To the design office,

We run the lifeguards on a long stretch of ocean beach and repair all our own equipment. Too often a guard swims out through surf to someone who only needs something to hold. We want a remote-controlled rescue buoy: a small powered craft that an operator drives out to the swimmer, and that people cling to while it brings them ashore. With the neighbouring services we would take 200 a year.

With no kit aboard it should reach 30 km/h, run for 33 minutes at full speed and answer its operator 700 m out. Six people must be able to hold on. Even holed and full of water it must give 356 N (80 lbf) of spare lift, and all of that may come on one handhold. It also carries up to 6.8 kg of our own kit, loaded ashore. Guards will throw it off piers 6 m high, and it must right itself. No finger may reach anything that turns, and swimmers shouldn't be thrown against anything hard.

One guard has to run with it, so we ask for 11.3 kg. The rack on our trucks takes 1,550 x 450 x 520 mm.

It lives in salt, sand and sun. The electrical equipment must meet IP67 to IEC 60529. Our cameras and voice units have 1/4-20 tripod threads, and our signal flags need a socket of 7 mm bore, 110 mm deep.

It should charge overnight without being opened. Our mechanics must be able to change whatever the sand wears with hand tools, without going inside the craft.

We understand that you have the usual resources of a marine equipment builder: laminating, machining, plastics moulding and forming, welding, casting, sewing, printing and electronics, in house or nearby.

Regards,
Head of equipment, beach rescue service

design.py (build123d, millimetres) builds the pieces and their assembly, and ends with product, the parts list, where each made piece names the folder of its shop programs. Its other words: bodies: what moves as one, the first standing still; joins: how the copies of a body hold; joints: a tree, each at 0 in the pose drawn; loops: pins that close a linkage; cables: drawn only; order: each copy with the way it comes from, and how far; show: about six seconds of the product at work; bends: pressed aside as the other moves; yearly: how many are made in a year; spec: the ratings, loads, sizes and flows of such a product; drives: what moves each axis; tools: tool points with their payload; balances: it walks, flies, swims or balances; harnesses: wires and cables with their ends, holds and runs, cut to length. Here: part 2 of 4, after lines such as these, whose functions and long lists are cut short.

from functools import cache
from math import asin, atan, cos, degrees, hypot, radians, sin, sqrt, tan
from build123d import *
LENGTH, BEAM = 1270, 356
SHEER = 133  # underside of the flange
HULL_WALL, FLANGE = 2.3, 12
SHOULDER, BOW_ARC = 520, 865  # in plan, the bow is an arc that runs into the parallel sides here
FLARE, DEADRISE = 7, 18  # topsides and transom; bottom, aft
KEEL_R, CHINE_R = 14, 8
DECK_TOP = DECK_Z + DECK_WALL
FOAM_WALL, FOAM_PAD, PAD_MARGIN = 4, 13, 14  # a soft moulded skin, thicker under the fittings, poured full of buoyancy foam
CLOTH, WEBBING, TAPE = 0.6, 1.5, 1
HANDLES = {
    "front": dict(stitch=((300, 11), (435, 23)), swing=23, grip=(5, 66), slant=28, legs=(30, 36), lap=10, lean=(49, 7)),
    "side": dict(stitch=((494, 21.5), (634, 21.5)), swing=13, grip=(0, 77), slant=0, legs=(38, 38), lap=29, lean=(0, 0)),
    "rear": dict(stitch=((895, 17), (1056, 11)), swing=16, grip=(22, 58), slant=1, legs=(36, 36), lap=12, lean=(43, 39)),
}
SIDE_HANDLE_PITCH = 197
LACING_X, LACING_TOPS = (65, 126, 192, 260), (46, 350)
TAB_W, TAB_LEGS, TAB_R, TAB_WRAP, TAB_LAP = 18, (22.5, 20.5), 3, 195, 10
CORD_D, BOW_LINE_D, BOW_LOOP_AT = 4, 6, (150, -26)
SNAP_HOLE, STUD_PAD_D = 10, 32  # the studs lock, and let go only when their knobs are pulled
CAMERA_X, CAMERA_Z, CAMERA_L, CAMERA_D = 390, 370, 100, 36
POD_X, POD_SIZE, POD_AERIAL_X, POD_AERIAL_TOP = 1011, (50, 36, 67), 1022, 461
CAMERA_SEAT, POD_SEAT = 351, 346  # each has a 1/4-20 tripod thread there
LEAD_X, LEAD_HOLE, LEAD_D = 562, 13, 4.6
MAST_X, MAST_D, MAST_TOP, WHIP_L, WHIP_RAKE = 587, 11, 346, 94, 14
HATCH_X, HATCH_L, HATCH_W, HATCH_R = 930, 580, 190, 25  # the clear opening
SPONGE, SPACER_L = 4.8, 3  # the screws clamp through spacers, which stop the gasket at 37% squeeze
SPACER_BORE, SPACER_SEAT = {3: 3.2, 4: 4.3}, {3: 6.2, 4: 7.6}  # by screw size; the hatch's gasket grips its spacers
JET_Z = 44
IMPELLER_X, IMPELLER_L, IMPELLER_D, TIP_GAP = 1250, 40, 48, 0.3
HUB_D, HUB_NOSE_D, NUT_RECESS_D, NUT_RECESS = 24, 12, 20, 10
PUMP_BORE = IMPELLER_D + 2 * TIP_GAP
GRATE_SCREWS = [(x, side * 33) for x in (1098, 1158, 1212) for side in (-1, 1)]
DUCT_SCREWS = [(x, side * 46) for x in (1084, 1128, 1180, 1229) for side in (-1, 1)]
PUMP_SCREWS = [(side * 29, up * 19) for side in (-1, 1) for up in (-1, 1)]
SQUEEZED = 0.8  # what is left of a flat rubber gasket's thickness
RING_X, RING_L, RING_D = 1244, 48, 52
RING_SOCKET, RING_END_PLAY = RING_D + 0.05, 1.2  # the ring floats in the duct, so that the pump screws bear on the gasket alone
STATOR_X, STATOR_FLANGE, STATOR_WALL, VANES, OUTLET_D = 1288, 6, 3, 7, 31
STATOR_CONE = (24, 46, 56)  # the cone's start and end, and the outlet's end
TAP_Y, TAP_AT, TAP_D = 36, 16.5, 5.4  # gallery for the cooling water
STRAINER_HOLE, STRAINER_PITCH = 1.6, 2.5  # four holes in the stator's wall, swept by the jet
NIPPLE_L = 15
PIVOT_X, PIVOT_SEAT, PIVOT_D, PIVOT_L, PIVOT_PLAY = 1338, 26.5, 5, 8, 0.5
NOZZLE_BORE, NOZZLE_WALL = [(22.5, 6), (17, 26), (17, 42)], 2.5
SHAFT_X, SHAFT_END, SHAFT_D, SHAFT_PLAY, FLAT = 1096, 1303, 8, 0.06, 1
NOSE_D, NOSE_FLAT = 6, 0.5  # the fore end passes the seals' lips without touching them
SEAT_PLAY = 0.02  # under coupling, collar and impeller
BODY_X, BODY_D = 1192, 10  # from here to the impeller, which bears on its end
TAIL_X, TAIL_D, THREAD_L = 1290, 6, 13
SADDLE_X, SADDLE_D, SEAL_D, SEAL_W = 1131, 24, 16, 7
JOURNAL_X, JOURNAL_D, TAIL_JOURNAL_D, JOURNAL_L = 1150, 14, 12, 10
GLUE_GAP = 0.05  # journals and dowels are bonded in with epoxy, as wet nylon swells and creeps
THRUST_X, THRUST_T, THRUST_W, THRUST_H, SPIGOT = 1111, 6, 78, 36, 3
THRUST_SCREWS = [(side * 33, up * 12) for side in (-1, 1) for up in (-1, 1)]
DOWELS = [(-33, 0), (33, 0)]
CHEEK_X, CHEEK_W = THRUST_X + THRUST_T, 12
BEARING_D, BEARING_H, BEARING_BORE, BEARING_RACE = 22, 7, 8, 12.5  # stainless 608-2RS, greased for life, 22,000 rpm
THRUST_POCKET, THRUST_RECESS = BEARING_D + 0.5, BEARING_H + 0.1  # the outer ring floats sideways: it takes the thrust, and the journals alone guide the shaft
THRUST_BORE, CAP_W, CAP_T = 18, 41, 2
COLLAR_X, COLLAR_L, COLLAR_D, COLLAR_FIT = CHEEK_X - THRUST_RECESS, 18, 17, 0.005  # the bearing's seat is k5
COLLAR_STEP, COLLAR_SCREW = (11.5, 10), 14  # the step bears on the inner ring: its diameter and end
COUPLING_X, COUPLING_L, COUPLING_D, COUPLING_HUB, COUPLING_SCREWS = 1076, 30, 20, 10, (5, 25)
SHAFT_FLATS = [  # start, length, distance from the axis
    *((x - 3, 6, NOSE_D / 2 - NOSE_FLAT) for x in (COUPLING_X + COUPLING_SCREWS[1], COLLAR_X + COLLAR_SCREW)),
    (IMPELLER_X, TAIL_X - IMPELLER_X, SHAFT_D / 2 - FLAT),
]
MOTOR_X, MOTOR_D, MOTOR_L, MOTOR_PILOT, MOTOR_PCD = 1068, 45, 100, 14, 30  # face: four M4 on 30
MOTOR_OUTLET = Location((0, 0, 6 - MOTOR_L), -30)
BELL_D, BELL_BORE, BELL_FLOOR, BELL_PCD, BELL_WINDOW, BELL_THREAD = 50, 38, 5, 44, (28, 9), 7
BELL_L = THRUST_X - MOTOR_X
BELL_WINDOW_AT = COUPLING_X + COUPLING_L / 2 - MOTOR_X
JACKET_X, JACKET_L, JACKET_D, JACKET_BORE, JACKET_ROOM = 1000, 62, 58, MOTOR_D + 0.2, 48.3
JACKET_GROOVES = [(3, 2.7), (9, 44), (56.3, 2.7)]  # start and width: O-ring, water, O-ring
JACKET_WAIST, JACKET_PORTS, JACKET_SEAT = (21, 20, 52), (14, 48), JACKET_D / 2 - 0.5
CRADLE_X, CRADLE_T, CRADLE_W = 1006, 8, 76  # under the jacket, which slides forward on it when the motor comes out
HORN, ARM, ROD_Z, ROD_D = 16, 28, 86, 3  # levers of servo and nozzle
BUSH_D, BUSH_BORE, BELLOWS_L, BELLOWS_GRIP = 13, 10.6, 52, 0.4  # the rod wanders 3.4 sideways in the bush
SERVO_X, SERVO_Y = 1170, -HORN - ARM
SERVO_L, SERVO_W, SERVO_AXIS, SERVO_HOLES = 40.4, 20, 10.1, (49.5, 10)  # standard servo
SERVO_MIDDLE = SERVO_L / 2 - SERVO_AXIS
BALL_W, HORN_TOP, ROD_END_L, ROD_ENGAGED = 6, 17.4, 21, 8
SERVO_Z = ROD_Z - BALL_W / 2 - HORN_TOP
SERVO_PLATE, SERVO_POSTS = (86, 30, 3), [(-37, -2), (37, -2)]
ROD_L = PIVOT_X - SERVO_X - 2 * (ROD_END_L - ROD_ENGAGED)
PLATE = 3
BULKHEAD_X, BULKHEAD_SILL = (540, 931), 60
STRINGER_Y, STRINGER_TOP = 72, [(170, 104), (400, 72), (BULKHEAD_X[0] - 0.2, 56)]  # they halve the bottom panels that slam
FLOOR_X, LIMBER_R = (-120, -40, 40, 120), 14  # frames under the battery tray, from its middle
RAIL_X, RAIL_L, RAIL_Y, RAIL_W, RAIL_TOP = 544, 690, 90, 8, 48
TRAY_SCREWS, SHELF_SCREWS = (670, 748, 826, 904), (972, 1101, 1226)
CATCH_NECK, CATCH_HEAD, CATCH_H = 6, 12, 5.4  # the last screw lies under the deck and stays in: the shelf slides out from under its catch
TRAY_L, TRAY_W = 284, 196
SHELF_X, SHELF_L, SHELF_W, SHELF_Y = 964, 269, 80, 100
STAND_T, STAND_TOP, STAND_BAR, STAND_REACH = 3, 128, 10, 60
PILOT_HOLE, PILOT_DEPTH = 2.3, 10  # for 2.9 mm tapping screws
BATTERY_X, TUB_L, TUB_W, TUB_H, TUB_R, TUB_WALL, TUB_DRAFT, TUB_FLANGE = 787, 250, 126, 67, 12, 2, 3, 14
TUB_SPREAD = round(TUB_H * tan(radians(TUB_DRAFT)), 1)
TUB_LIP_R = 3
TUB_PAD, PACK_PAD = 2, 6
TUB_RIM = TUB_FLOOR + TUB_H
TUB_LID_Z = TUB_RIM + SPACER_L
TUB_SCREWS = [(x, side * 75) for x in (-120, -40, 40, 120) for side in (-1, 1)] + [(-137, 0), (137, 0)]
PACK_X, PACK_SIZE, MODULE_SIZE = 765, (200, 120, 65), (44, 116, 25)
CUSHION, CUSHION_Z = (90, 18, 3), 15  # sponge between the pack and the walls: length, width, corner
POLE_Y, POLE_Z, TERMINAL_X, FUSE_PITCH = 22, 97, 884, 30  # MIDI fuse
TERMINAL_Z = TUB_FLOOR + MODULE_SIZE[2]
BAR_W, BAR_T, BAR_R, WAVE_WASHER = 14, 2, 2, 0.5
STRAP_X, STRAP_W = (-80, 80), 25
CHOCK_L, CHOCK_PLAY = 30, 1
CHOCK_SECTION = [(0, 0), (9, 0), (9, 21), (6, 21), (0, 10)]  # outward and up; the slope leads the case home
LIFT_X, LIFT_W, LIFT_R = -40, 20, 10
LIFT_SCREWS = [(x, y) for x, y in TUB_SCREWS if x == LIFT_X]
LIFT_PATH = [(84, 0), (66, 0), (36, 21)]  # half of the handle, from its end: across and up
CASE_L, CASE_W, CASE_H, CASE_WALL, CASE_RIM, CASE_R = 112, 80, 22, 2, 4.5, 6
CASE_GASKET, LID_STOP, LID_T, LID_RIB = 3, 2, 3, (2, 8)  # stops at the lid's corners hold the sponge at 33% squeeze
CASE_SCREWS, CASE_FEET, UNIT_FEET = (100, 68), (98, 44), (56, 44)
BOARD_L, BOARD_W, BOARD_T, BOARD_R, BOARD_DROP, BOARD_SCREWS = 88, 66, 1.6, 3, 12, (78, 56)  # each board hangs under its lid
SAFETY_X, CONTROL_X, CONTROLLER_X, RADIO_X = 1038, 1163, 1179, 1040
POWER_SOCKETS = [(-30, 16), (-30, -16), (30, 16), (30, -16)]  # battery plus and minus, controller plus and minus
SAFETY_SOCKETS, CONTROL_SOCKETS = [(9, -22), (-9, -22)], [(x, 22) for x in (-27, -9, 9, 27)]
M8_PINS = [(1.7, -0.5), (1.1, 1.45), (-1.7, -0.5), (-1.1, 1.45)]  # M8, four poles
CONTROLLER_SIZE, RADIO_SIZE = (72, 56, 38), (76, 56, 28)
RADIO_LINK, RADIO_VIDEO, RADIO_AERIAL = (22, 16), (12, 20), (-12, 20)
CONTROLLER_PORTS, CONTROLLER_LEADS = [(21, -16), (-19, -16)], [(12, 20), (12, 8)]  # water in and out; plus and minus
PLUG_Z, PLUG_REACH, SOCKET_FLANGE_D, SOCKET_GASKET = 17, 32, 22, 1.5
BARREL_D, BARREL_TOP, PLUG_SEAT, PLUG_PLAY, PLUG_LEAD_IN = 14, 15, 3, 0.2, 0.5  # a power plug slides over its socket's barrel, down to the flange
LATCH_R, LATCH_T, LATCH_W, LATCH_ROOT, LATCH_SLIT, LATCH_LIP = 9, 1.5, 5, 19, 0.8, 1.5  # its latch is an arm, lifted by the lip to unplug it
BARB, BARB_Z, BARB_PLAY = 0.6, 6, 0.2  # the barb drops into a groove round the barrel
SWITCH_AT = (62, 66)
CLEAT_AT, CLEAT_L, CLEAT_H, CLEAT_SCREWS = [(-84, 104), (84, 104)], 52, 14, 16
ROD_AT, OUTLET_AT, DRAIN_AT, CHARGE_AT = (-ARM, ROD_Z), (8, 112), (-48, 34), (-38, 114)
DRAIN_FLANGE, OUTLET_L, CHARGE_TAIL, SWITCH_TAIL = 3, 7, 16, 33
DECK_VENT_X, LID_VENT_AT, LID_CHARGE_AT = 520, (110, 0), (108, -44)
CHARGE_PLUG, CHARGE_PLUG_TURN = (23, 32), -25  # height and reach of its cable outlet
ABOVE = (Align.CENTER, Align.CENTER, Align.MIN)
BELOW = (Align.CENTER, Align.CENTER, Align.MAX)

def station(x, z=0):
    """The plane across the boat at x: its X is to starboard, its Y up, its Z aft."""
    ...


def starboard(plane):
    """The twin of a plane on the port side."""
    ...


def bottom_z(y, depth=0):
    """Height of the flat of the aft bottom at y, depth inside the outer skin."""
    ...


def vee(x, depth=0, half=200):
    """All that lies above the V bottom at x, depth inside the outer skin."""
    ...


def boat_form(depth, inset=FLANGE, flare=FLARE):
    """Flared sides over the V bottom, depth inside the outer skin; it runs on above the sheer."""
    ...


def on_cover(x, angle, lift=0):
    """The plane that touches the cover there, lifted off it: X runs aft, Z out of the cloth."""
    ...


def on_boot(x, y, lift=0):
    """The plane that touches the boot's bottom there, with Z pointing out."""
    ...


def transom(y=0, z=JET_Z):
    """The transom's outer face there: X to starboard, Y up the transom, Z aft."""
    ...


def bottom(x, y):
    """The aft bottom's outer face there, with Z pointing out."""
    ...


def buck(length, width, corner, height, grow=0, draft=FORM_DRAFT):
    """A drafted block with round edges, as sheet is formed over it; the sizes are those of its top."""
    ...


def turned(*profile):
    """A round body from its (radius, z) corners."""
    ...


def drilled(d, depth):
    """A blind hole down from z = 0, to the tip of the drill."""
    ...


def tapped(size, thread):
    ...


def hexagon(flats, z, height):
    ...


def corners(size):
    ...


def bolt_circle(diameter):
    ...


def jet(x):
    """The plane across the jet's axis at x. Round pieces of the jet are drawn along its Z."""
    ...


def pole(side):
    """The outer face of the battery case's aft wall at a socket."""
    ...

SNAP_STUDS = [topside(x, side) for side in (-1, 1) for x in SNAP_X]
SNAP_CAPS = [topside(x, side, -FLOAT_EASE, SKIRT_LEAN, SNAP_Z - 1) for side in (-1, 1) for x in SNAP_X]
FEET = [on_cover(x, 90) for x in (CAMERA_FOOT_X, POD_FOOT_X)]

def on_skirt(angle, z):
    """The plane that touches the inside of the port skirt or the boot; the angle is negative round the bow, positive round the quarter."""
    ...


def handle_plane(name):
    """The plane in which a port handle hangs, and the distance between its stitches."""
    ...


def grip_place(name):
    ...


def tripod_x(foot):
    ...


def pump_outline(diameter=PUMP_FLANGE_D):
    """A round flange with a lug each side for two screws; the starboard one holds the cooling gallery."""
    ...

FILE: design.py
def make_stator():
    bore, outlet, socket = PUMP_BORE / 2, OUTLET_D / 2, RING_X + RING_L - STATOR_X
    taper, throat, end = STATOR_CONE
    pivots = [Plane((0, side * PIVOT_SEAT, PIVOT_X - STATOR_X), z_dir=(0, side, 0)) for side in (-1, 1)]
    with BuildPart() as vane:  # its nose is turned into the swirl
        with BuildSketch(Plane.YZ.offset(8)):
            with BuildLine():
                ThreePointArc((4.6, socket + 1.6), (1.9, 13), (0.5, taper))
                ThreePointArc((3.6, socket + 1), (-0.5, 12), (-0.5, taper))
                Line((4.6, socket + 1.6), (3.6, socket + 1))
                Line((0.5, taper), (-0.5, taper))
            make_face()
        extrude(amount=bore - 7)
    with BuildPart() as stator:
        extrude(pump_outline(), STATOR_FLANGE)
        add(turned((0, 0), (bore + STATOR_WALL, 0), (bore + STATOR_WALL, taper + 1), (outlet + STATOR_WALL, throat), (outlet + STATOR_WALL, end), (0, end)))
        with Locations(*pivots):
            Cylinder(5.5, PIVOT_SEAT - 10, align=BELOW)
        with BuildSketch():
            SlotCenterPoint((TAP_Y - 6, 0), (TAP_Y, 0), 9)
        extrude(amount=21)
        add(turned((0, 0), (RING_D / 2 + 0.5, 0), (RING_SOCKET / 2, 0.5), (RING_SOCKET / 2, socket), (bore, socket), (bore, taper), (outlet, throat), (outlet, end), (0, end)), mode=Mode.SUBTRACT)
        add(turned((0, socket), (HUB_D / 2, socket), (HUB_D / 2, taper - 4), (1.5, throat - 2), (0, throat - 2)))
        with PolarLocations(0, VANES, 90):
            add(vane.part)
        seat = (TAIL_JOURNAL_D + GLUE_GAP) / 2
        add(turned((0, socket), (seat + 0.4, socket), (seat, socket + 0.4), (seat, socket + JOURNAL_L), (4, socket + JOURNAL_L + 1.1), (4, socket + JOURNAL_L + 3), (0, socket + JOURNAL_L + 3)), mode=Mode.SUBTRACT)
        with Locations(*PUMP_SCREWS):
            Hole(4.5 / 2)
        with Locations(*pivots):
            Hole(5 / 2, 9)
        with Locations((TAP_Y, 0)):  # cooling water is tapped behind the impeller
            Hole(4 / 2, TAP_AT + 2)
        with Locations(Plane((TAP_Y, 0, TAP_AT), (0, 1, 0), (1, 0, 0))):
            Cylinder(TAP_D / 2, TAP_Y - bore - 1.2, align=BELOW, mode=Mode.SUBTRACT)
            with GridLocations(STRAINER_PITCH, STRAINER_PITCH, 2, 2):
                Cylinder(STRAINER_HOLE / 2, TAP_Y - bore + 1, align=BELOW, mode=Mode.SUBTRACT)
    return stator.part


def make_nozzle():
    """Its origin is the pivot."""
    ear, thick = PIVOT_SEAT + PIVOT_PLAY, PIVOT_L - 2 * PIVOT_PLAY
    level = lambda height: Plane((0, height, 0), (0, 0, 1), (0, 1, 0))
    with BuildPart() as nozzle:
        add(turned((0, NOZZLE_BORE[0][1]), *[(r + NOZZLE_WALL, z) for r, z in NOZZLE_BORE], (0, NOZZLE_BORE[-1][1])))
        for height in (ear, -ear - thick):
            with BuildSketch(level(height)):
                SlotCenterPoint((4, 0), (0, 0), 13)
            extrude(amount=thick)
        with BuildSketch(Plane.YZ):  # webs from the ears to the cone
            Polygon((ear + thick, 6.5), (ear + thick, 15), (18, 30), (-18, 30), (-ear - thick, 15), (-ear - thick, 6.5), align=None)
        extrude(amount=6.5, both=True)
        with BuildSketch(level(ear)):  # steering arm
            SlotCenterPoint((0, -ARM / 2), (0, 0), 11)
        extrude(amount=thick)
        with Locations(level(ROD_Z - JET_Z - BALL_W / 2)), Locations((0, -ARM)):
            Cone(5.4, 3.6, 7, align=BELOW)
            Hole(4 / 2, 8)
        add(turned((0, NOZZLE_BORE[0][1]), *NOZZLE_BORE, (0, NOZZLE_BORE[-1][1])), mode=Mode.SUBTRACT)
        with Locations(level(0)):
            Hole(PIVOT_D / 2 + 0.1)
    return nozzle.part


def shaft_profile():
    """(radius, x) corners from the fore end aft."""
    nose, r, body, seat, tail = (d / 2 for d in (NOSE_D - SEAT_PLAY, SHAFT_D - SHAFT_PLAY, BODY_D, SHAFT_D - SEAT_PLAY, TAIL_D - SHAFT_PLAY))
    shoulder = COLLAR_X + COLLAR_L
    return [(nose - 0.5, SHAFT_X), (nose, SHAFT_X + 0.5), (nose, shoulder), (r - 0.4, shoulder), (r, shoulder + 1.5), (r, BODY_X), (body, BODY_X + 3),
            (body, IMPELLER_X), (seat, IMPELLER_X), (seat, TAIL_X - 0.5), (seat - 0.5, TAIL_X), (tail, TAIL_X), (tail, SHAFT_END - 0.5), (tail - 0.5, SHAFT_END)]


def make_shaft():
    with BuildPart() as shaft:
        add(turned((0, 0), *[(r, x - SHAFT_X) for r, x in shaft_profile()], (0, SHAFT_END - SHAFT_X)))
        for x, length, height in SHAFT_FLATS:
            with Locations((0, height + SHAFT_D / 2, x - SHAFT_X)):
                Box(SHAFT_D, SHAFT_D, length, align=ABOVE, mode=Mode.SUBTRACT)
    return shaft.part


def collar_profile():
    """(radius, z) corners of the outside, from the fore end."""
    seat, step, r = (BEARING_BORE + COLLAR_FIT) / 2, COLLAR_STEP[0] / 2, COLLAR_D / 2
    return [(seat - 0.3, 0), (seat, 0.3), (seat, BEARING_H), (step, BEARING_H), (step, COLLAR_STEP[1]), (r - 0.3, COLLAR_STEP[1]), (r, COLLAR_STEP[1] + 0.3), (r, COLLAR_L)]


def make_thrust_collar():
    """Pressed into the ball bearing; the shaft's shoulder pushes on its aft face."""
    with BuildPart() as collar:
        add(turned((0, 0), *collar_profile(), (0, COLLAR_L)))
        chamfer(collar.edges().group_by(Axis.Z)[-1], 0.3)
        with Locations((0, 0, COLLAR_L)):
            CounterSinkHole(NOSE_D / 2, NOSE_D / 2 + 0.2, counter_sink_angle=90)
        with Locations(Plane((0, 0, COLLAR_SCREW), z_dir=(0, 1, 0))):
            Cylinder(4 / 2, COLLAR_D, align=ABOVE, mode=Mode.SUBTRACT)  # M4
    return collar.part


def make_bearing_cap():
    """Keeps the ball bearing in its pocket when the pump runs astern."""
    with BuildPart() as cap:
        add(rounded_plate(CAP_W, CAP_W, CAP_T, 5))
        Hole(THRUST_BORE / 2)
        with Locations(*bolt_circle(BELL_PCD)):
            Hole(3.4 / 2)
    return cap.part


def thrust_outline(grow=0):
    with BuildSketch() as outline:
        RectangleRounded(THRUST_W + 2 * grow, THRUST_H + 2 * grow, 6 + grow)
        Circle(BELL_D / 2 + grow)
        fillet(outline.vertices().filter_by(lambda v: abs(v.X) < BELL_D / 2), 8)
    return outline.sketch


def make_thrust_plate():
    with BuildPart() as plate:
        extrude(thrust_outline(), THRUST_T)
        Cylinder((BELL_BORE - 0.05) / 2, SPIGOT, align=BELOW)
        with Locations((0, 0, THRUST_T)):
            CounterBoreHole(THRUST_BORE / 2, THRUST_POCKET / 2, THRUST_RECESS)
        for points, d in ((THRUST_SCREWS, 4.5), (bolt_circle(BELL_PCD), 3.4), (DOWELS, 3.1)):
            with Locations(*points):
                Hole(d / 2)
    return plate.part


def make_cable_stand():
    """A gantry under the thrust plate's upper screws; leads and hoses are tied to it, clear of shaft and linkage."""
    top, half = STAND_TOP - JET_Z, THRUST_W / 2
    foot, under, inner = THRUST_H / 2 - CHEEK_W, top - STAND_BAR, half - CHEEK_W
    with BuildPart() as stand:
        with BuildSketch() as outline:
            Polygon((-half, top), (-half, foot), (-inner, foot), (-inner, under), (inner, under), (inner, foot), (half, foot), (half, under), (STAND_REACH, under), (STAND_REACH, top), align=None)
            fillet(outline.vertices(), 4)
            with Locations(*THRUST_SCREWS[1::2]):
                Circle(4.5 / 2, mode=Mode.SUBTRACT)
        extrude(amount=STAND_T)
    return stand.part


def make_motor_mount():
    with BuildPart() as bell:
        Cylinder(BELL_D / 2, BELL_L, align=ABOVE)
        with Locations((0, 0, BELL_L)):
            CounterBoreHole(MOTOR_PILOT / 2, BELL_BORE / 2, BELL_L - BELL_FLOOR)
        chamfer(bell.edges().group_by(Axis.Z)[-1], 0.4)
        with Locations(*bolt_circle(MOTOR_PCD)):
            Hole(4.5 / 2, BELL_FLOOR)
        with Locations((0, 0, BELL_L)), Locations(*bolt_circle(BELL_PCD)):
            add(tapped(3, BELL_THREAD), mode=Mode.SUBTRACT)
        with BuildSketch(Plane((0, 0, BELL_WINDOW_AT), (0, 0, 1), (0, 1, 0))):  # a key reaches the coupling, and a finger doesn't; the lower slot drains
            SlotOverall(*BELL_WINDOW)
        extrude(amount=BELL_D, both=True, mode=Mode.SUBTRACT)
    return bell.part


def make_cooling_jacket():
    start, width, waist = JACKET_WAIST
    r = JACKET_D / 2
    with BuildPart() as jacket:
        add(turned((0, 0), (r, 0), (r, start), (waist / 2, start), (waist / 2, start + width), (r, start + width), (r, JACKET_L), (0, JACKET_L)))
        Hole(JACKET_BORE / 2)
        chamfer(jacket.edges().group_by(Axis.Z)[-1], 0.6)
        for z, groove in JACKET_GROOVES:
            with Locations((0, 0, z)):
                Cylinder(JACKET_ROOM / 2, groove, align=ABOVE, mode=Mode.SUBTRACT)
        with Locations(*[Plane((0, JACKET_SEAT, z), z_dir=(0, 1, 0)) for z in JACKET_PORTS]):
            Cylinder(10 / 2, 2, align=ABOVE, mode=Mode.SUBTRACT)
            Hole(5 / 2, 8)  # M5
    return jacket.part


def make_motor_cradle():
    with BuildPart() as cradle:
        with BuildSketch():
            add(station(CRADLE_X).to_local_coords(vee(CRADLE_X, HULL_WALL)))
            RectangleRounded(CRADLE_W, 2 * JET_Z - 4, 3, mode=Mode.INTERSECT)
            with Locations((0, JET_Z)):
                Circle(JACKET_D / 2 + 0.05, mode=Mode.SUBTRACT)
            Circle(8, mode=Mode.SUBTRACT)  # limber hole
        extrude(amount=CRADLE_T, dir=(0, 0, 1))
    return cradle.part


# ---------------------------------------------------------------- Steering
def make_servo_plate():
    with BuildPart() as plate:
        with BuildSketch():
            RectangleRounded(*SERVO_PLATE[:2], 5)
            with Locations((0, -SERVO_W / 2)):  # open to port: the servo slides in with its lead below the plate
                Rectangle(SERVO_L + 0.5, 2 * SERVO_W + 0.5, mode=Mode.SUBTRACT)
        extrude(amount=SERVO_PLATE[2])
        with Locations(*corners(SERVO_HOLES)):
            Hole(3 / 2)  # M3
        with Locations(*SERVO_POSTS):
            Hole(3.4 / 2)
    return plate.part


def make_push_rod():
    with BuildPart() as rod:
        Cylinder(ROD_D / 2, ROD_L, align=ABOVE)
    return rod.part


def make_rod_bush():
    """Leads the rod through the raked transom and carries the bellows."""
    r = BUSH_D / 2
    with BuildPart() as bush:
        with Locations((0, 0, 4)):
            Cylinder(r + 3, 6, align=BELOW)
        split(bisect_by=Plane.XY.rotated((FLARE, 0, 0)))
        add(turned((0, -6), (r - 0.3, -6), (r, -5.5), (r, 10.5), (r - 0.3, 11), (0, 11)))
        Hole(BUSH_BORE / 2)
    return bush.part


# ---------------------------------------------------------------- Frames and trays
def bulkhead_outline():
    side = lambda z: BEAM / 2 - FLANGE - HULL_WALL / cos(radians(FLARE)) - (SHEER - z) * tan(radians(FLARE)) - 0.2
    chine = bottom_z(side(0), HULL_WALL + 0.05) / (1 - tan(radians(FLARE)) * tan(radians(DEADRISE)))
    with BuildSketch() as outline:
        Polygon((0, bottom_z(0, HULL_WALL + 0.05)), (side(chine), chine), (side(SHEER), SHEER), (-side(SHEER), SHEER), (-side(chine), chine), align=None)
        fillet(outline.vertices().group_by(Axis.Y)[1], CHINE_R + 2)
        with Locations((0, SHEER)):
            Rectangle(2 * side(SHEER), 2 * HULL_WALL - 0.1)
        Circle(LIMBER_R, mode=Mode.SUBTRACT)
    return outline.sketch


def make_fore_bulkhead():
    with BuildPart() as bulkhead:
        with BuildSketch():
            add(bulkhead_outline())
            with Locations((0, 86)), GridLocations(144, 1, 2, 1):
                SlotOverall(120, 56, mode=Mode.SUBTRACT)
        extrude(amount=PLATE)
    return bulkhead.part


def make_aft_bulkhead():
    with BuildPart() as bulkhead:
        with BuildSketch():
            add(bulkhead_outline())
            with Locations((0, BULKHEAD_SILL)):
                RectangleRounded(270, SHEER, 20, align=(Align.CENTER, Align.MIN), mode=Mode.SUBTRACT)
            with GridLocations(2 * RAIL_Y, 1, 2, 1):
                Rectangle(RAIL_W + 0.6, 2 * RAIL_TOP + 0.6, mode=Mode.SUBTRACT)
        extrude(amount=PLATE)
    return bulkhead.part


def make_floor_frame():
    with BuildPart() as frame:
        with BuildSketch():
            add(bulkhead_outline())
            Rectangle(2 * RAIL_Y - RAIL_W - 1, 2 * RAIL_TOP, mode=Mode.INTERSECT)
            with Locations((0, 31)), GridLocations(54, 1, 2, 1):
                SlotOverall(40, 14, mode=Mode.SUBTRACT)
        extrude(amount=PLATE)
    return frame.part


def make_stringer():
    """Drawn as seen from port; its lower edge follows the inside of the bow."""
    side = Plane.XZ.offset(STRINGER_Y + PLATE / 2 + 0.1)
    skin = side.to_local_coords(section(boat_form(HULL_WALL), side))
    with BuildPart() as stringer:
        with BuildSketch():
            Polygon((STRINGER_TOP[0][0], 0), (STRINGER_TOP[-1][0], 0), *STRINGER_TOP[::-1], align=None)
            add(skin, mode=Mode.INTERSECT)
        extrude(amount=PLATE, dir=(0, 0, 1))
    return stringer.part


def make_stud_pad():
    return ring(STUD_PAD_D, 4.5, PLATE)


def make_shelf_catch():
    neck, head, under = CATCH_NECK / 2, CATCH_HEAD / 2, PLATE + 0.1
    with BuildPart() as catch:
        add(turned((0, 0), (neck, 0), (neck, under), (head - 1.2, under), (head, under + 0.8), (head, CATCH_H), (0, CATCH_H)))
        Hole(3.2 / 2)
    return catch.part


def rail_section():
    """About the middle of its top; the underside is bevelled to the bottom."""
    return [(RAIL_W / 2, 0), (-RAIL_W / 2, 0)] + [(y, bottom_z(RAIL_Y + y, HULL_WALL + 0.05) - RAIL_TOP) for y in (-RAIL_W / 2, RAIL_W / 2)]


def rail(side):
    with BuildPart() as strip:
        with BuildSketch(Plane.YZ):
            Polygon(*[(side * y, z) for y, z in rail_section()][::side], align=None)
        extrude(amount=RAIL_L)
        with Locations(*[(x - RAIL_X, 0) for x in TRAY_SCREWS + SHELF_SCREWS]):
            add(drilled(PILOT_HOLE, PILOT_DEPTH), mode=Mode.SUBTRACT)
    return strip.part


def make_port_rail():
    return rail(-1)


def make_starboard_rail():
    return rail(1)


def make_battery_tray():
    with BuildPart() as tray:
        with BuildSketch():
            RectangleRounded(TRAY_L, TRAY_W, 8)
            with GridLocations(80, 1, 3, 1):
                RectangleRounded(66, 86, 12, mode=Mode.SUBTRACT)
            with Locations(*[(x, side * (TUB_W / 2 + TUB_SPREAD + TUB_FLANGE + WEBBING / 2)) for x in STRAP_X for side in (-1, 1)]):
                SlotOverall(STRAP_W + 5, 4, mode=Mode.SUBTRACT)
        extrude(amount=PLATE)
        with Locations(*[(x - BATTERY_X, side * RAIL_Y) for x in TRAY_SCREWS for side in (-1, 1)]):
            Hole(3.4 / 2)
    return tray.part


def shelf(side, case_x, unit_x):
    with BuildPart() as plate:
        with BuildSketch():
            with Locations((SHELF_X + SHELF_L / 2, side * SHELF_Y)):
                RectangleRounded(SHELF_L, SHELF_W, 18)
            with Locations((SHELF_SCREWS[-1] + CATCH_HEAD / 2, side * RAIL_Y)):
                SlotCenterToCenter(CATCH_HEAD, CATCH_NECK + 0.6, mode=Mode.SUBTRACT)
            for x, feet in ((case_x, CASE_FEET), (unit_x, UNIT_FEET)):
                with Locations((x, side * SHELF_Y)):
                    RectangleRounded(feet[0] - 20, feet[1], 8, mode=Mode.SUBTRACT)
        extrude(amount=PLATE)
        with Locations(*[(x, side * RAIL_Y) for x in SHELF_SCREWS[:-1]]):
            Hole(3.4 / 2)
        for x, feet in ((case_x, CASE_FEET), (unit_x, UNIT_FEET)):
            with Locations((x, side * SHELF_Y)), Locations(*corners(feet)):
                Hole(3.4 / 2)
    return plate.part


def make_port_shelf():
    return shelf(-1, CONTROL_X, RADIO_X)


def make_starboard_shelf():
    return shelf(1, SAFETY_X, CONTROLLER_X)


# ---------------------------------------------------------------- Battery case
def tub(grow=0):
    """The case's room, hanging from a plate over its rim at z = 0."""
    with BuildPart() as room:
        extrude(Pos(Z=-grow) * tub_outline(TUB_FLANGE), 5 + grow)
        add(buck(TUB_L, TUB_W, TUB_R, TUB_H, grow, TUB_DRAFT), rotation=(180, 0, 0))
        fillet(room.faces().filter_by(Plane.XY).sort_by(Axis.Z)[1].inner_wires()[0].edges(), TUB_LIP_R - grow)
    return room.part


def tub_outline(grow):
    with BuildSketch() as outline:
        RectangleRounded(TUB_L + 2 * (TUB_SPREAD + grow), TUB_W + 2 * (TUB_SPREAD + grow), TUB_R + TUB_SPREAD)
    return outline.sketch


def make_battery_case():
    with BuildPart() as case:
        add(tub(TUB_WALL))
        add(tub(), mode=Mode.SUBTRACT)
        with Locations(*TUB_SCREWS):
            Hole(3.4 / 2, 3)
        with Locations((-BATTERY_X, 0, -TUB_RIM)), Locations(pole(-1), pole(1)):
            Hole(16.2 / 2, 4)
    return case.part


def make_battery_gasket():
    with BuildPart() as gasket:
        extrude(tub_outline(TUB_FLANGE) - tub_outline(0), SPONGE)
        with Locations(*TUB_SCREWS):
            Hole(SPACER_SEAT[3] / 2)
    return gasket.part


def make_socket_gasket():
    with BuildPart() as gasket:
        Cylinder(SOCKET_FLANGE_D / 2, SOCKET_GASKET, align=ABOVE)
        Hole(16 / 2)
    return gasket.part


def make_battery_lid():
    with BuildPart() as lid:
        extrude(tub_outline(TUB_FLANGE), PLATE)
        with Locations(*TUB_SCREWS):
            Hole(3.4 / 2)
        for point, d in ((LID_VENT_AT, 12.2), (LID_CHARGE_AT, 16.2)):
            with Locations(point):
                Hole(d / 2)
    return lid.part


def rounded_plate(length, width, thickness, corner):
    with BuildPart() as plate:
        with BuildSketch():
            RectangleRounded(length, width, corner)
        extrude(amount=thickness)
    return plate.part


def make_pack_pad():
    return rounded_plate(PACK_SIZE[0] - 20, PACK_SIZE[1] - 20, PACK_PAD, 8)


def make_tray_pad():
    return rounded_plate(TUB_L - 30, 14, TUB_PAD, 3)


def make_pack_cushion():
    return rounded_plate(*CUSHION[:2], PACK_PAD, CUSHION[2])


def make_chock():
    with BuildPart() as chock:
        with BuildSketch(Plane.YZ):
            Polygon(*CHOCK_SECTION, align=None)
        extrude(amount=CHOCK_L / 2, both=True)
    return chock.part


def make_battery_handle():
    """Webbing that arches over the lid, under two of its screws."""
    half = [(y, z + WEBBING / 2) for y, z in LIFT_PATH]
    with BuildPart() as strap:
        with BuildSketch(Plane.YZ):
            with BuildLine():
                FilletPolyline(*[(-y, z) for y, z in half], *half[::-1], radius=LIFT_R + WEBBING / 2)
            trace(line_width=WEBBING)
        extrude(amount=LIFT_W / 2, both=True)
        with Locations(*[(0, y) for _, y in LIFT_SCREWS]):
            Hole(3.4 / 2)
    return strap.part


def busbar_corner():
    """Where the outer faces of a busbar's two legs meet, from its terminal."""
    stud = pole(0).offset(-BOARD_DROP).origin - Vector(TERMINAL_X, 0, TERMINAL_Z)
    return stud.X - stud.Z * tan(radians(TUB_DRAFT)), stud.Z / cos(radians(TUB_DRAFT))


def make_busbar():
    corner, up = busbar_corner()
    lean = Vector(sin(radians(TUB_DRAFT)), cos(radians(TUB_DRAFT)))
    setback = BAR_T / 2 * tan(radians(90 - TUB_DRAFT) / 2)
    knee = Vector(corner - setback, BAR_T / 2)
    with BuildPart() as bar:
        with BuildSketch(Plane.XZ):
            with BuildLine():
                FilletPolyline((-BAR_W / 2, BAR_T / 2), knee, knee + lean * (up + BAR_W / 2 - setback), radius=BAR_R + BAR_T / 2)
            trace(line_width=BAR_T)
        extrude(amount=BAR_W / 2, both=True)
        Hole(5.5 / 2, BAR_T)
        with Locations((-TERMINAL_X, 0, -TERMINAL_Z)), Locations(pole(0).offset(-BOARD_DROP)):
            Hole(6.6 / 2, 3)
    return bar.part


# ---------------------------------------------------------------- Cases of the safety switch and the radio control
def case_opening(wall):
    with BuildSketch() as opening:
        Rectangle(CASE_L - 2 * wall, CASE_W - 2 * wall)
        with Locations(*corners((CASE_L, CASE_W))):
            RectangleRounded(23, 23, 5.5, mode=Mode.SUBTRACT)
    return opening.sketch


def make_case():
    with BuildPart() as case:
        add(rounded_plate(CASE_L, CASE_W, CASE_H, CASE_R))
        extrude(Pos(Z=CASE_WALL) * case_opening(CASE_WALL), CASE_H - CASE_WALL - 2.5, mode=Mode.SUBTRACT)
        extrude(Pos(Z=CASE_WALL) * case_opening(CASE_RIM), CASE_H, mode=Mode.SUBTRACT)
        with Locations(*corners(CASE_FEET)):
            Cylinder(3.5, 9.5, align=ABOVE)
            Hole(PILOT_HOLE / 2, 7.5)
        with Locations((0, 0, CASE_H)), Locations(*corners(CASE_SCREWS)):
            Hole(4 / 2, 8)
    return case.part


def make_case_gasket():
    with BuildPart() as gasket:
        add(rounded_plate(CASE_L, CASE_W, CASE_GASKET, CASE_R))
        extrude(case_opening(CASE_RIM), CASE_GASKET, mode=Mode.SUBTRACT)
        with Locations(*corners((CASE_L, CASE_W))):
            Box(2 * CASE_R + 0.6, 2 * CASE_R + 0.6, CASE_GASKET, align=ABOVE, mode=Mode.SUBTRACT)
        with Locations(*corners(CASE_SCREWS)):
            Hole(3.4 / 2)
    return gasket.part


def lid(signal, power=()):
    """Its top lies on z = 0."""
    rib, depth = LID_RIB
    inset = 2 * CASE_RIM + rib + 1
    with BuildPart() as plate:
        add(Pos(Z=-LID_T - LID_STOP) * rounded_plate(CASE_L, CASE_W, LID_T + LID_STOP, CASE_R))
        chamfer(plate.edges().group_by(Axis.Z)[-1], 0.6)
        with Locations((0, 0, -LID_T)):
            Box(CASE_L, CASE_W - 2 * CASE_R, LID_STOP, align=BELOW, mode=Mode.SUBTRACT)
            Box(CASE_L - 2 * CASE_R, CASE_W, LID_STOP, align=BELOW, mode=Mode.SUBTRACT)
            with GridLocations(1, CASE_W - inset, 1, 2):  # ribs keep the lid down between its screws
                Box(CASE_L - 26, rib, depth, align=BELOW)
            with GridLocations(CASE_L - inset, 1, 2, 1):
                Box(rib, CASE_W - 26, depth, align=BELOW)
        if not power:  # a board on power studs needs no bosses, which leaves room for a box spanner on the sockets' nuts
            with Locations((0, 0, -BOARD_DROP)), Locations(*corners(BOARD_SCREWS)):
                Cylinder(3.3, BOARD_DROP - 1, align=ABOVE)
                Hole(PILOT_HOLE / 2, 9)
        with Locations(*corners(CASE_SCREWS)):
            Hole(3.4 / 2)
        with Locations(*signal):
            Hole(8.3 / 2)
        for point in power:
            with Locations(point):
                Hole(16.3 / 2)
    return plate.part


def make_safety_lid():
    return lid(SAFETY_SOCKETS, POWER_SOCKETS)


def make_control_lid():
    return lid(CONTROL_SOCKETS)


def board(signal, power=()):
    with BuildPart() as card:
        add(rounded_plate(BOARD_L, BOARD_W, BOARD_T, BOARD_R))
        if not power:
            with Locations(*corners(BOARD_SCREWS)):
                Hole(3.2 / 2)
        with Locations(*signal), Locations(*M8_PINS):
            Hole(1 / 2)
        for point in power:
            with Locations(point):
                Hole(6.4 / 2)
    return card.part


def make_safety_board():
    return board(SAFETY_SOCKETS, POWER_SOCKETS)


def make_control_board():
    return board(CONTROL_SOCKETS)


# ---------------------------------------------------------------- Bought units
def ring(outer, bore, height, z=0):
    return turned((bore / 2, z), (outer / 2, z), (outer / 2, z + height), (bore / 2, z + height))


def make_motor():
    """Its face lies on z = 0."""
    r = MOTOR_D / 2
    with BuildPart() as motor:
        add(turned((0, -MOTOR_L), (r - 2, -MOTOR_L), (r, 2 - MOTOR_L), (r, -0.8), (r - 0.8, 0), (MOTOR_PILOT / 2 - 0.03, 0), (MOTOR_PILOT / 2 - 0.03, 2), (0, 2)))
        with Locations(MOTOR_OUTLET):  # potted outlet of the leads
            Box(24, r + 2, 9, align=(Align.CENTER, Align.MIN, Align.CENTER))
        add(turned((0, 2), (4.03, 2), (4.03, -11.9), (11, -11.9), (11, 17.9 - MOTOR_L), (4.03, 17.9 - MOTOR_L), (4.03, 6 - MOTOR_L), (0, 6 - MOTOR_L)), mode=Mode.SUBTRACT)
        with Locations(*bolt_circle(MOTOR_PCD)):
            Hole(4 / 2, 9)
    return motor.part


def make_motor_rotor():
    r, end = (SHAFT_D - 0.02) / 2, COUPLING_X + COUPLING_HUB - MOTOR_X
    with BuildPart() as rotor:
        add(turned((0, 7 - MOTOR_L), (r, 7 - MOTOR_L), (r, 18 - MOTOR_L), (10.5, 18 - MOTOR_L), (10.5, -12), (r, -12), (r, end - 0.5), (r - 0.5, end), (0, end)))
        with Locations((0, SHAFT_D - FLAT, end)):
            Box(SHAFT_D, SHAFT_D, 12, align=BELOW, mode=Mode.SUBTRACT)
    return rotor.part


def make_o_ring():
    with BuildPart() as seal:
        Torus(MOTOR_D / 2 + 1, 1)
    return seal.part


def make_shaft_seal():
    """Its open side, at the top, faces the water."""
    r, rim = (SHAFT_D - SHAFT_PLAY) / 2, SEAL_D / 2
    return turned((r + 0.8, 0), (rim, 0), (rim, SEAL_W - 0.5), (rim - 0.3, SEAL_W), (rim - 1.2, SEAL_W), (rim - 1.2, 2), (r + 1.8, 2), (r + 2, 6.3), (r + 1, 6.3), (r, 5), (r + 0.8, 2))


def make_journal():
    return ring(JOURNAL_D, SHAFT_D, JOURNAL_L)

def make_tail_journal():
    return ring(TAIL_JOURNAL_D, TAIL_D, JOURNAL_L)


def make_thrust_bearing():
    """The outer ring, with balls and seals."""
    with BuildPart() as bearing:
        Cylinder(BEARING_D / 2, BEARING_H, align=ABOVE)
        chamfer(bearing.edges().filter_by(GeomType.CIRCLE), 0.3)
        Hole(BEARING_RACE / 2 + 0.3)
    return bearing.part


def make_thrust_bearing_race():
    return ring(BEARING_RACE, BEARING_BORE, BEARING_H)


def jaws(count):
    with BuildSketch() as claws:
        with PolarLocations(0, count):
            Polygon((4.5, -1.5), (COUPLING_D, -9), (COUPLING_D, 9), (4.5, 1.5), align=None)
    return claws.sketch


def coupling_hub(bore):
    with BuildPart() as hub:
        extrude(jaws(2), COUPLING_L - COUPLING_HUB - 1)
        Cylinder(COUPLING_D / 2, COUPLING_L, align=ABOVE, mode=Mode.INTERSECT)
        Cylinder(COUPLING_D / 2, COUPLING_HUB, align=ABOVE)
        Hole(bore / 2)
        with Locations(Plane((0, 0, COUPLING_SCREWS[0]), z_dir=(1, 1, 0))):
            Cylinder(4 / 2, COUPLING_D, align=ABOVE, mode=Mode.SUBTRACT)  # M4
    return hub.part


def make_coupling():
    return coupling_hub(SHAFT_D)


def make_coupling_hub():
    return coupling_hub(NOSE_D)


def make_coupling_spider():
    with BuildPart() as spider:
        add(ring(COUPLING_D, 6, COUPLING_L - 2 * COUPLING_HUB, COUPLING_HUB))
        extrude(jaws(4), COUPLING_L, mode=Mode.SUBTRACT)
    return spider.part


def hose_nut(z):
    """The union nut that clamps a 7 x 4 hose on its barb; z is its mouth. The hose's end inside it is left undrawn"""
    return hexagon(9, z - 10, 8) + ring(8.6, 2.5, 2, z - 2)


def make_nipple():
    with BuildPart() as nipple:
        add(hexagon(8, 0, 3.5))
        add(turned((0, -4.5), (2.5, -4.5), (2.5, 1), (3.7, 1), (3.7, 6), (0, 6)))
        add(hose_nut(NIPPLE_L))
        Hole(1.25)
    return nipple.part


def make_water_outlet():
    """A nipple screws into its inner end."""
    return turned((1.25, -2.5), (5, -2.5), (6.5, -1), (6.5, 0), (4, 0), (4, OUTLET_L), (2.5, OUTLET_L), (2.5, 1), (1.25, 1))


def make_drain_socket():
    """Bedded in the transom for good."""
    return turned((5, -7), (7, -7), (7, 0), (10, 0), (10, DRAIN_FLANGE - 1), (9, DRAIN_FLANGE), (5, DRAIN_FLANGE))


def make_drain_plug():
    with BuildPart() as drain:
        add(turned((0, -9), (5, -9), (5, 0), (8.5, 0), (8.5, 2), (7, 3), (0, 3)))
        Box(13, 3, 10, align=ABOVE)
    return drain.part


def make_vent():
    with BuildPart() as vent:
        add(turned((0, -8), (6, -8), (6, 0), (8, 0), (8, 5), (7, 6), (0, 6)))
        add(hexagon(17, 0, 2.5))
    return vent.part


def make_charge_socket():
    """M12 power socket with a potted back; the panel's outer face is z = 0."""
    with BuildPart() as socket:
        add(turned((0, -CHARGE_TAIL), (6, -CHARGE_TAIL), (6.5, -8), (8, -8), (8, 1), (6, 1), (6, 12), (0, 12)))
        add(hexagon(19, 0, 3))
    return socket.part


def make_charge_cap():
    return turned((6, 3), (8.5, 3), (8.5, 14), (7.5, 15), (0, 15), (0, 13), (6, 13))


def make_charge_plug():
    """As it sits on its socket; the cable leaves along X."""
    height, reach = CHARGE_PLUG
    with BuildPart() as plug:
        add(turned((0, 3), (9, 3), (9, 14), (7.5, 15), (7.5, height + 7), (6, height + 8.5), (0, height + 8.5)))
        with Locations(Plane((0, 0, height), z_dir=(1, 0, 0))):
            Cone(6.8, 5.5, reach, align=ABOVE)
        Hole(6, 13)
    return plug.part


def make_servo():
    """The underside of its ears lies on z = 0; the output is on the Z axis."""
    with BuildPart() as servo:
        with Locations((SERVO_MIDDLE, 0, 0)):
            add(Pos(Z=-26.7) * rounded_plate(SERVO_L, SERVO_W, 36.7, 1))
            add(rounded_plate(54.5, SERVO_W - 1, 2.5, 1.5))
            with Locations(*corners(SERVO_HOLES)):
                Hole(3.4 / 2)
        with Locations((0, 0, 11.6)):
            Cylinder(6.5, 2, align=BELOW)
            Hole(3, 4)
    return servo.part


def make_servo_horn():
    """The splined output with its aluminium arm and screw."""
    with BuildPart() as horn:
        add(turned((0, 7.6), (2.95, 7.6), (2.95, 12.1), (6, 12.1), (6, HORN_TOP), (2.7, HORN_TOP), (2.2, HORN_TOP + 1.6), (0, HORN_TOP + 1.6)))
        with BuildSketch(Plane.XY.offset(HORN_TOP)):
            SlotCenterPoint((0, HORN / 2), (0, 0), 8)
        extrude(amount=-4)
        with Locations((0, HORN)):
            Hole(3 / 2)
    return horn.part


def make_rod_end():
    """The ball's centre is the origin; the shank points along X."""
    with BuildPart() as end:
        Cylinder(6, 4.5)
        with Locations(Plane.YZ.offset(ROD_END_L)):
            Cylinder(2.8, ROD_END_L - 5, align=BELOW)
            add(hexagon(7, -3, 3))
            Hole(ROD_D / 2, 10)
        Sphere(4, mode=Mode.SUBTRACT)
    return end.part


def make_rod_end_ball():
    with BuildPart() as ball:
        Sphere(3.97)
        Box(8, 8, BALL_W, mode=Mode.INTERSECT)
        Hole(3 / 2)
    return ball.part


def make_bellows():
    """Its cuff is stretched over the rod, against the rod end's nut."""
    bush, cuff, neck = BUSH_D / 2, (ROD_D - BELLOWS_GRIP) / 2, BELLOWS_L - 5
    folds = [(bush + 3.5 * (k % 2), 8 + 3 * k) for k in range(13)]
    return turned((bush, 0), (bush + 1, 0), *[(r + 1, z) for r, z in folds], (2.8, neck + 0.5), (2.8, BELLOWS_L), (cuff, BELLOWS_L), (cuff, neck), *folds[::-1])


def make_cell_pack():
    with BuildPart() as pack:
        add(rounded_plate(*PACK_SIZE, 10))
        fillet(pack.edges().filter_by(Plane.XY), 4)
    return pack.part


def make_protection_module():
    """On the pack's end: the minus terminal, and two posts that the fuse bridges. Its origin is between the terminals."""
    length, width, height = MODULE_SIZE
    with BuildPart() as module:
        with Locations((PACK_X + (PACK_SIZE[0] + length) / 2 - TERMINAL_X, 0, -height)):
            add(rounded_plate(length, width, height, 4))
        fillet(module.edges().group_by(Axis.Z)[0], 3)
        with Locations((0, -POLE_Y - FUSE_PITCH)):
            Cylinder(5.5, BAR_T, align=ABOVE)
        with Locations((0, POLE_Y), (0, -POLE_Y), (0, -POLE_Y - FUSE_PITCH)):
            Hole(5 / 2, 10)
    return module.part


def make_fuse():
    with BuildPart() as fuse:
        add(rounded_plate(12, 41, 1, 2))
        Box(16, 12, 7, align=ABOVE)
        with GridLocations(1, FUSE_PITCH, 1, 2):
            Hole(5.3 / 2)
    return fuse.part


def make_battery_strap():
    width, height = TUB_W + 2 * (TUB_SPREAD + TUB_FLANGE), TUB_LID_Z + PLATE - RAIL_TOP
    with BuildPart() as strap:
        with BuildSketch(Plane.YZ), Locations((0, height / 2)):
            RectangleRounded(width + 2 * WEBBING, height + 2 * WEBBING, 2)
            Rectangle(width, height, mode=Mode.SUBTRACT)
        extrude(amount=STRAP_W / 2, both=True)
        with Locations((0, 30, height)):
            add(rounded_plate(STRAP_W + 7, 36, 9, 4))  # cam buckle
    return strap.part


def make_power_socket():
    """The panel's outer face is z = 0."""
    flange, seat = SOCKET_FLANGE_D / 2, SOCKET_GASKET * SQUEEZED
    r, groove, shoulder = BARREL_D / 2, BARREL_D / 2 - BARB - BARB_PLAY, BARB_Z + BARB_PLAY
    return turned((0, -21), (3, -21), (3, -BOARD_DROP), (6, -BOARD_DROP), (6, -8), (8, -8), (8, seat), (flange, seat), (flange, PLUG_SEAT),
                  (groove, PLUG_SEAT), (groove, shoulder), (r, shoulder), (r, BARREL_TOP - PLUG_LEAD_IN), (r - PLUG_LEAD_IN, BARREL_TOP), (0, BARREL_TOP))


def make_power_plug():
    """As it sits on its socket; the cable leaves along X, and the latch lies opposite."""
    bore, barb, back, tip = (BARREL_D + PLUG_PLAY) / 2, BARREL_D / 2 - BARB, LATCH_R + LATCH_T, PLUG_SEAT + BARB_PLAY
    with BuildPart() as plug:  # contact and seal are left undrawn
        add(turned((0, PLUG_SEAT), (10, PLUG_SEAT), (10, 24), (8, 26), (0, 26)))
        with Locations(Plane((0, 0, PLUG_Z), z_dir=(1, 0, 0))):
            Cone(8, 6.5, PLUG_REACH, align=ABOVE)
        Hole(bore, BARREL_TOP)
        chamfer(plug.edges().group_by(Axis.Z)[0].sort_by(SortBy.LENGTH)[0], PLUG_LEAD_IN)
        with Locations((LATCH_SLIT - LATCH_R, 0, LATCH_ROOT), (0, 0, BARB_Z + LATCH_SLIT)):  # room behind the arm, and a window for the barb
            Box(back, LATCH_W + 2 * LATCH_SLIT, LATCH_ROOT, align=(Align.MAX, Align.CENTER, Align.MAX), mode=Mode.SUBTRACT)
        with BuildSketch(Plane.XZ.rotated((0, 0, 180))):
            Polygon((bore + PLUG_LEAD_IN, tip), (back + LATCH_LIP, tip), (back + LATCH_LIP, tip + LATCH_T), (back, tip + LATCH_T), (back, LATCH_ROOT + LATCH_T),
                    (LATCH_R, LATCH_ROOT + 3 * LATCH_T), (LATCH_R, BARB_Z), (barb, BARB_Z), (barb, BARB_Z - BARB), align=None)
        extrude(amount=LATCH_W / 2, both=True)
    return plug.part


def make_signal_socket():
    with BuildPart() as socket:
        add(turned((0, -BOARD_DROP), (3.5, -BOARD_DROP), (3.5, -7), (4, -7), (4, 8), (0, 8)))
        add(hexagon(11, 0, 2.5))
        with Locations((0, 0, -BOARD_DROP)), Locations(*M8_PINS):
            Cylinder(0.45, 3, align=BELOW)
    return socket.part


def make_deck_socket():
    with BuildPart() as socket:
        add(turned((0, -14), (4, -14), (4, -8), (5, -8), (5, 1), (4, 1), (4, 8), (0, 8)))
        add(hexagon(13, 0, 2.5))
    return socket.part


def make_panel_nut(size, flats):
    with BuildPart() as nut:
        add(hexagon(flats, 0, 3))
        Hole(size / 2)
    return nut.part


def finned_unit(size, start, end):
    with BuildPart() as unit:
        add(rounded_plate(*size, 4))
        with Locations(((start + end) / 2, 8, size[2])), GridLocations(1, 5, 1, 6):
            Box(end - start, 2.5, 3, align=BELOW, mode=Mode.SUBTRACT)
        with Locations(*corners(UNIT_FEET)):
            Hole(3 / 2, 7)
    return unit.part


def make_speed_controller():
    with BuildPart() as unit:
        add(finned_unit(CONTROLLER_SIZE, -31, 3))
        with Locations((0, 0, CONTROLLER_SIZE[2])), Locations(*CONTROLLER_PORTS):
            Hole(5 / 2, 7)  # M5
    return unit.part


def make_radio():
    with BuildPart() as unit:
        add(finned_unit(RADIO_SIZE, -33, 33), rotation=(0, 0, 180))
        with Locations((*RADIO_LINK, RADIO_SIZE[2])):
            Cylinder(4, 8, align=ABOVE)
        for (y, z), d in ((RADIO_VIDEO, 8), (RADIO_AERIAL, 6.35)):  # M8 and SMA
            with Locations(Plane((-RADIO_SIZE[0] / 2, y, z), z_dir=(-1, 0, 0))):
                Cylinder(d / 2, 8, align=ABOVE)
    return unit.part


def make_power_button():
    """Its back is potted round the lead."""
    return turned((0, -SWITCH_TAIL), (3.5, -SWITCH_TAIL), (7, -28), (7, -15), (8, -15), (8, 0), (9, 0), (9, 1.2), (8.2, 2), (6.2, 2), (6.2, 1), (6, 1), (6, 2.3), (0, 2.3))


def make_tie_mount():
    with BuildPart() as mount:
        add(rounded_plate(19, 19, 1.5, 2))
        Box(10, 6, 5, align=ABOVE)
        with Locations((0, 0, 1.5)):
            Box(5, 6, 2, align=ABOVE, mode=Mode.SUBTRACT)
    return mount.part


def make_lead_bush():
    """Slit down one side; squeezed into the float's hole, it grips the camera's lead."""
    return ring(LEAD_HOLE + 3, LEAD_D, FOAM_PAD - 1, -FOAM_PAD)


def make_camera():
    """Its origin is the tripod thread; it looks along -X."""
    r, half, drop = CAMERA_D / 2, CAMERA_L / 2, CAMERA_Z - CAMERA_SEAT
    barrel = turned((0, 4 - half), (12, 4 - half), (13, -half), (15, -half), (16, 2 - half), (16, -24), (r, -20), (r, 16), (16.5, 20), (16.5, half - 8), (13, half - 2), (5, half), (4, half + 8), (0, half + 8))
    with BuildPart() as camera:
        add(station(CAMERA_X - tripod_x(FEET[0]), drop) * barrel)
        Cylinder(9, 6, align=ABOVE)
        Hole(6.35 / 2, 8)
    return camera.part


def make_camera_window():
    return turned((0, 0), (12, 0), (12, -1), (0, -1))


def make_pod():
    """A two-way radio with its loudspeaker and aerial; its origin is the tripod thread."""
    x, height = tripod_x(FEET[1]), POD_SIZE[2]
    top = POD_AERIAL_TOP - POD_SEAT
    with BuildPart() as pod:
        with Locations((POD_X - x, 0)):
            add(rounded_plate(*POD_SIZE, 16))
        fillet(pod.edges().group_by(Axis.Z)[-1], 13)
        fillet(pod.edges().group_by(Axis.Z)[0], 6)
        with Locations((POD_AERIAL_X - x, 0)):
            add(turned((0, height - 14), (8, height - 14), (7.5, height + 4), (5.5, height + 9), (5.5, top - 2), (4, top), (0, top)))
        with Locations((POD_X - x - POD_SIZE[0] / 2, 0, 30)), Locations(*[(0, 0, z) for z in range(-15, 16, 6)]):  # loudspeaker slots
            Box(5, 18, 2.5, mode=Mode.SUBTRACT)
        Hole(6.35 / 2, 8)
    return pod.part


def make_mast():
    """The aerial's riser; it stands on the deck."""
    top = MAST_TOP - DECK_TOP
    return turned((0, -16), (3.2, -16), (3.2, -8), (5, -8), (5, 0), (11, 0), (11, 4), (MAST_D / 2, 16), (MAST_D / 2, top - 6), (3, top - 6), (3, top), (0, top))


def make_whip():
    with BuildPart() as whip:
        add(turned((3, -6), (5.5, -6), (5.5, 2), (4, 8), (0, 8), (0, 1), (3, 1)))
        with Locations(Location((0, 0, 5), (0, -WHIP_RAKE, 0))):
            add(turned((0, 0), (3.6, 0), (3, 40), (1.8, 46), (1.8, WHIP_L - 9), (2.6, WHIP_L - 8), (2.4, WHIP_L - 5), (0, WHIP_L - 5)))
    return whip.part


def make_snap_stud():
    """The topside's outer face is z = 0."""
    return turned((0, -12), (2, -12), (2, 0), (6.2, 0), (6.2, 1), (2.6, 1.4), (2.6, 3.4), (3.1, 4), (3.1, 4.6), (2.4, 5.2), (0, 5.2))


def make_snap_socket():
    """The skirt's inner face is z = 0. Its jaws close behind the stud's head."""
    return turned((3.3, CLOTH), (SNAP_HOLE / 2, CLOTH), (SNAP_HOLE / 2, -TAPE), (7.5, -TAPE), (7.5, -2.2), (4.5, -3.3), (3.3, -3.3))


def make_snap_cap():
    """With the knob that opens the jaws."""
    return turned((0, CLOTH), (7.5, CLOTH), (7.3, 1.6), (5, 2.6), (2.5, 2.8), (2.5, 4.2), (4.5, 4.8), (4.5, 5.8), (0, 6.4))


def make_cord_lock():
    with BuildPart() as lock:
        Cylinder(7, 24, rotation=(0, 90, 0))
        fillet(lock.edges().filter_by(GeomType.CIRCLE), 4)
        with Locations(Plane.XZ):
            Hole(CORD_D / 2 + 0.3)
    return lock.part


# ---------------------------------------------------------------- Standard parts
def screw(size, length, head, key):
    """head: its (radius, z) corners from the shank outward and over the top."""
    top = head[-1][1]
    with BuildPart() as part:
        add(turned((0, -length), (0.39 * size, -length), (size / 2, 0.12 * size - length), *head, (0, top)))
        add(hexagon(key, top - 0.4 * size, size), mode=Mode.SUBTRACT)
    return part.part


def make_cap_screw(size, length):
    head, key = {3: (5.5, 2.5), 4: (7, 3), 6.35: (9.5, 4.8)}[size]
    return screw(size, length, [(size / 2, 0), (head / 2, 0), (head / 2, 0.9 * size), (0.45 * head, size)], key)


def make_button_screw(size, length):
    r = 0.95 * size
    return screw(size, length, [(size / 2, 0), (r, 0), (r, 0.08 * size), (0.9 * r, 0.22 * size), (0.42 * r, 0.55 * size)], 0.62 * size)


def make_countersunk_screw(size, length):
    return screw(size, length, [(size / 2, -0.62 * size), (1.12 * size, 0)], 2)


def make_tapping_screw(length=9.5):
    return screw(2.9, length, [(1.45, 0), (2.75, 0), (2.75, 1.4), (1.8, 2.4)], 2)


def make_set_screw():
    return screw(4, 6, [(2, 0)], 2)


def make_pivot_screw():
    return screw(4, 8, [(2, 0), (PIVOT_D / 2, 0), (PIVOT_D / 2, PIVOT_L), (4.5, PIVOT_L), (4.5, PIVOT_L + 4)], 2.5)


def make_nut(size, flats, height, collar=0):
    with BuildPart() as nut:
        add(hexagon(flats, 0, height))
        Cylinder(0.47 * flats, height + collar, align=ABOVE)
        Hole(size / 2)
    return nut.part


def make_washer():
    return ring(9, 4.3, 0.8)


def make_wave_washer(size):
    return ring(2 * size, {5: 5.3, 6: 6.4}[size], WAVE_WASHER)


def make_wide_washer():
    return ring(9, 3.2, 0.8)


def make_spacer(size):
    return ring(2 * size, SPACER_BORE[size], SPACER_L)


def make_insert(size, length):
    return ring(size + 1, size, length, -length)


def make_pin(size, length):
    with BuildPart() as pin:
        Cylinder(size / 2, length, align=ABOVE)
        chamfer(pin.edges().group_by(Axis.Z)[-1], 0.1 * size)
    return pin.part


# ---------------------------------------------------------------- Places
FLIP = Rot(X=180)


def copies(piece, places):
    return [place * piece for place in places]


def at(place, points, z=0, turn=Location()):
    """Places at points of another place's plane, z above it."""
    return [place * Pos(*point, z) * turn for point in points]


def behind(places, depth):
    """The far faces of walls of that depth, looking the other way."""
    return [place * Pos(Z=-depth) * FLIP for place in places]


def both_sides(plane):
    """Webbing on the port side, and the same piece turned over on the starboard side."""
    twin = starboard(plane.offset(WEBBING))
    return [plane.location, Plane(twin.origin, twin.x_dir, -twin.z_dir).location]


def on_jet(x):
    return jet(x).location


HANDLE_PLACES = {name: both_sides(handle_plane(name)[0]) for name in HANDLES}
HANDLE_PLACES["side"] += [Pos(SIDE_HANDLE_PITCH, 0) * place for place in HANDLE_PLACES["side"]]
GRIP_PLACES = [place * grip_place(name) * Location((0, 0, WEBBING / 2), (0, 90, 0)) for name in HANDLES for place in HANDLE_PLACES[name]]
TAB_PLANES = [on_skirt(degrees(asin((x - SHOULDER) / BOW_ARC)), SHEER).offset(CLOTH) for x in LACING_X]
TAB_PLACES = [place * Pos(0, TAB_LEGS[0] - TAB_LAP) for place in [plane.location for plane in TAB_PLANES] + [starboard(plane).location * Rot(Z=180) for plane in TAB_PLANES]]
LOCK_PLACE = on_cover(LACING_TOPS[0], 90, 8).location
FOOT_PLACES = [foot.location for foot in FEET]
CAMERA_PLACE, POD_PLACE = Pos(tripod_x(FEET[0]), 0, CAMERA_SEAT), Pos(tripod_x(FEET[1]), 0, POD_SEAT)
BOW_LOOP_PLACE = on_boot(*BOW_LOOP_AT, 0.1).location * Rot(Z=45)
HATCH_PLACE = Pos(HATCH_X, 0)
GRATE_PLACES, DUCT_PLACES = ([bottom(x, y).location for x, y in screws] for screws in (GRATE_SCREWS, DUCT_SCREWS))
SERVO_PLACE = Pos(SERVO_X, SERVO_Y, SERVO_Z)
SERVO_PLATE_PLACE = SERVO_PLACE * Pos(SERVO_MIDDLE, 0, -SERVO_PLATE[2])
BALL_PLACES = [Pos(SERVO_X, -ARM, ROD_Z), Location((PIVOT_X, -ARM, ROD_Z), 180)]
PIVOT_PLACES = [Pos(PIVOT_X, 0, JET_Z + PIVOT_SEAT), Pos(PIVOT_X, 0, JET_Z - PIVOT_SEAT) * FLIP]
BUSH_PLACE = station(transom(*ROD_AT).origin.X, ROD_Z).location * Pos(-ARM, 0)
CLEAT_PLACES = [transom(*point).location for point in CLEAT_AT]
CLEAT_HOLES = [place * Pos(way * CLEAT_SCREWS / 2, 0) for place in CLEAT_PLACES for way in (-1, 1)]
SWITCH_PLACE, OUTLET_PLACE, DRAIN_PLACE, CHARGE_PLACE = (transom(*point).location for point in (SWITCH_AT, OUTLET_AT, DRAIN_AT, CHARGE_AT))
STUD_PLACES, CAP_PLACES = [plane.location for plane in SNAP_STUDS], [plane.location for plane in SNAP_CAPS]
BATTERY_PLACE, TERMINAL_PLACE = Pos(BATTERY_X, 0), Pos(TERMINAL_X, 0, TERMINAL_Z)
POLE_PLACES = [pole(-1).location * Rot(Z=-30), pole(1).location]
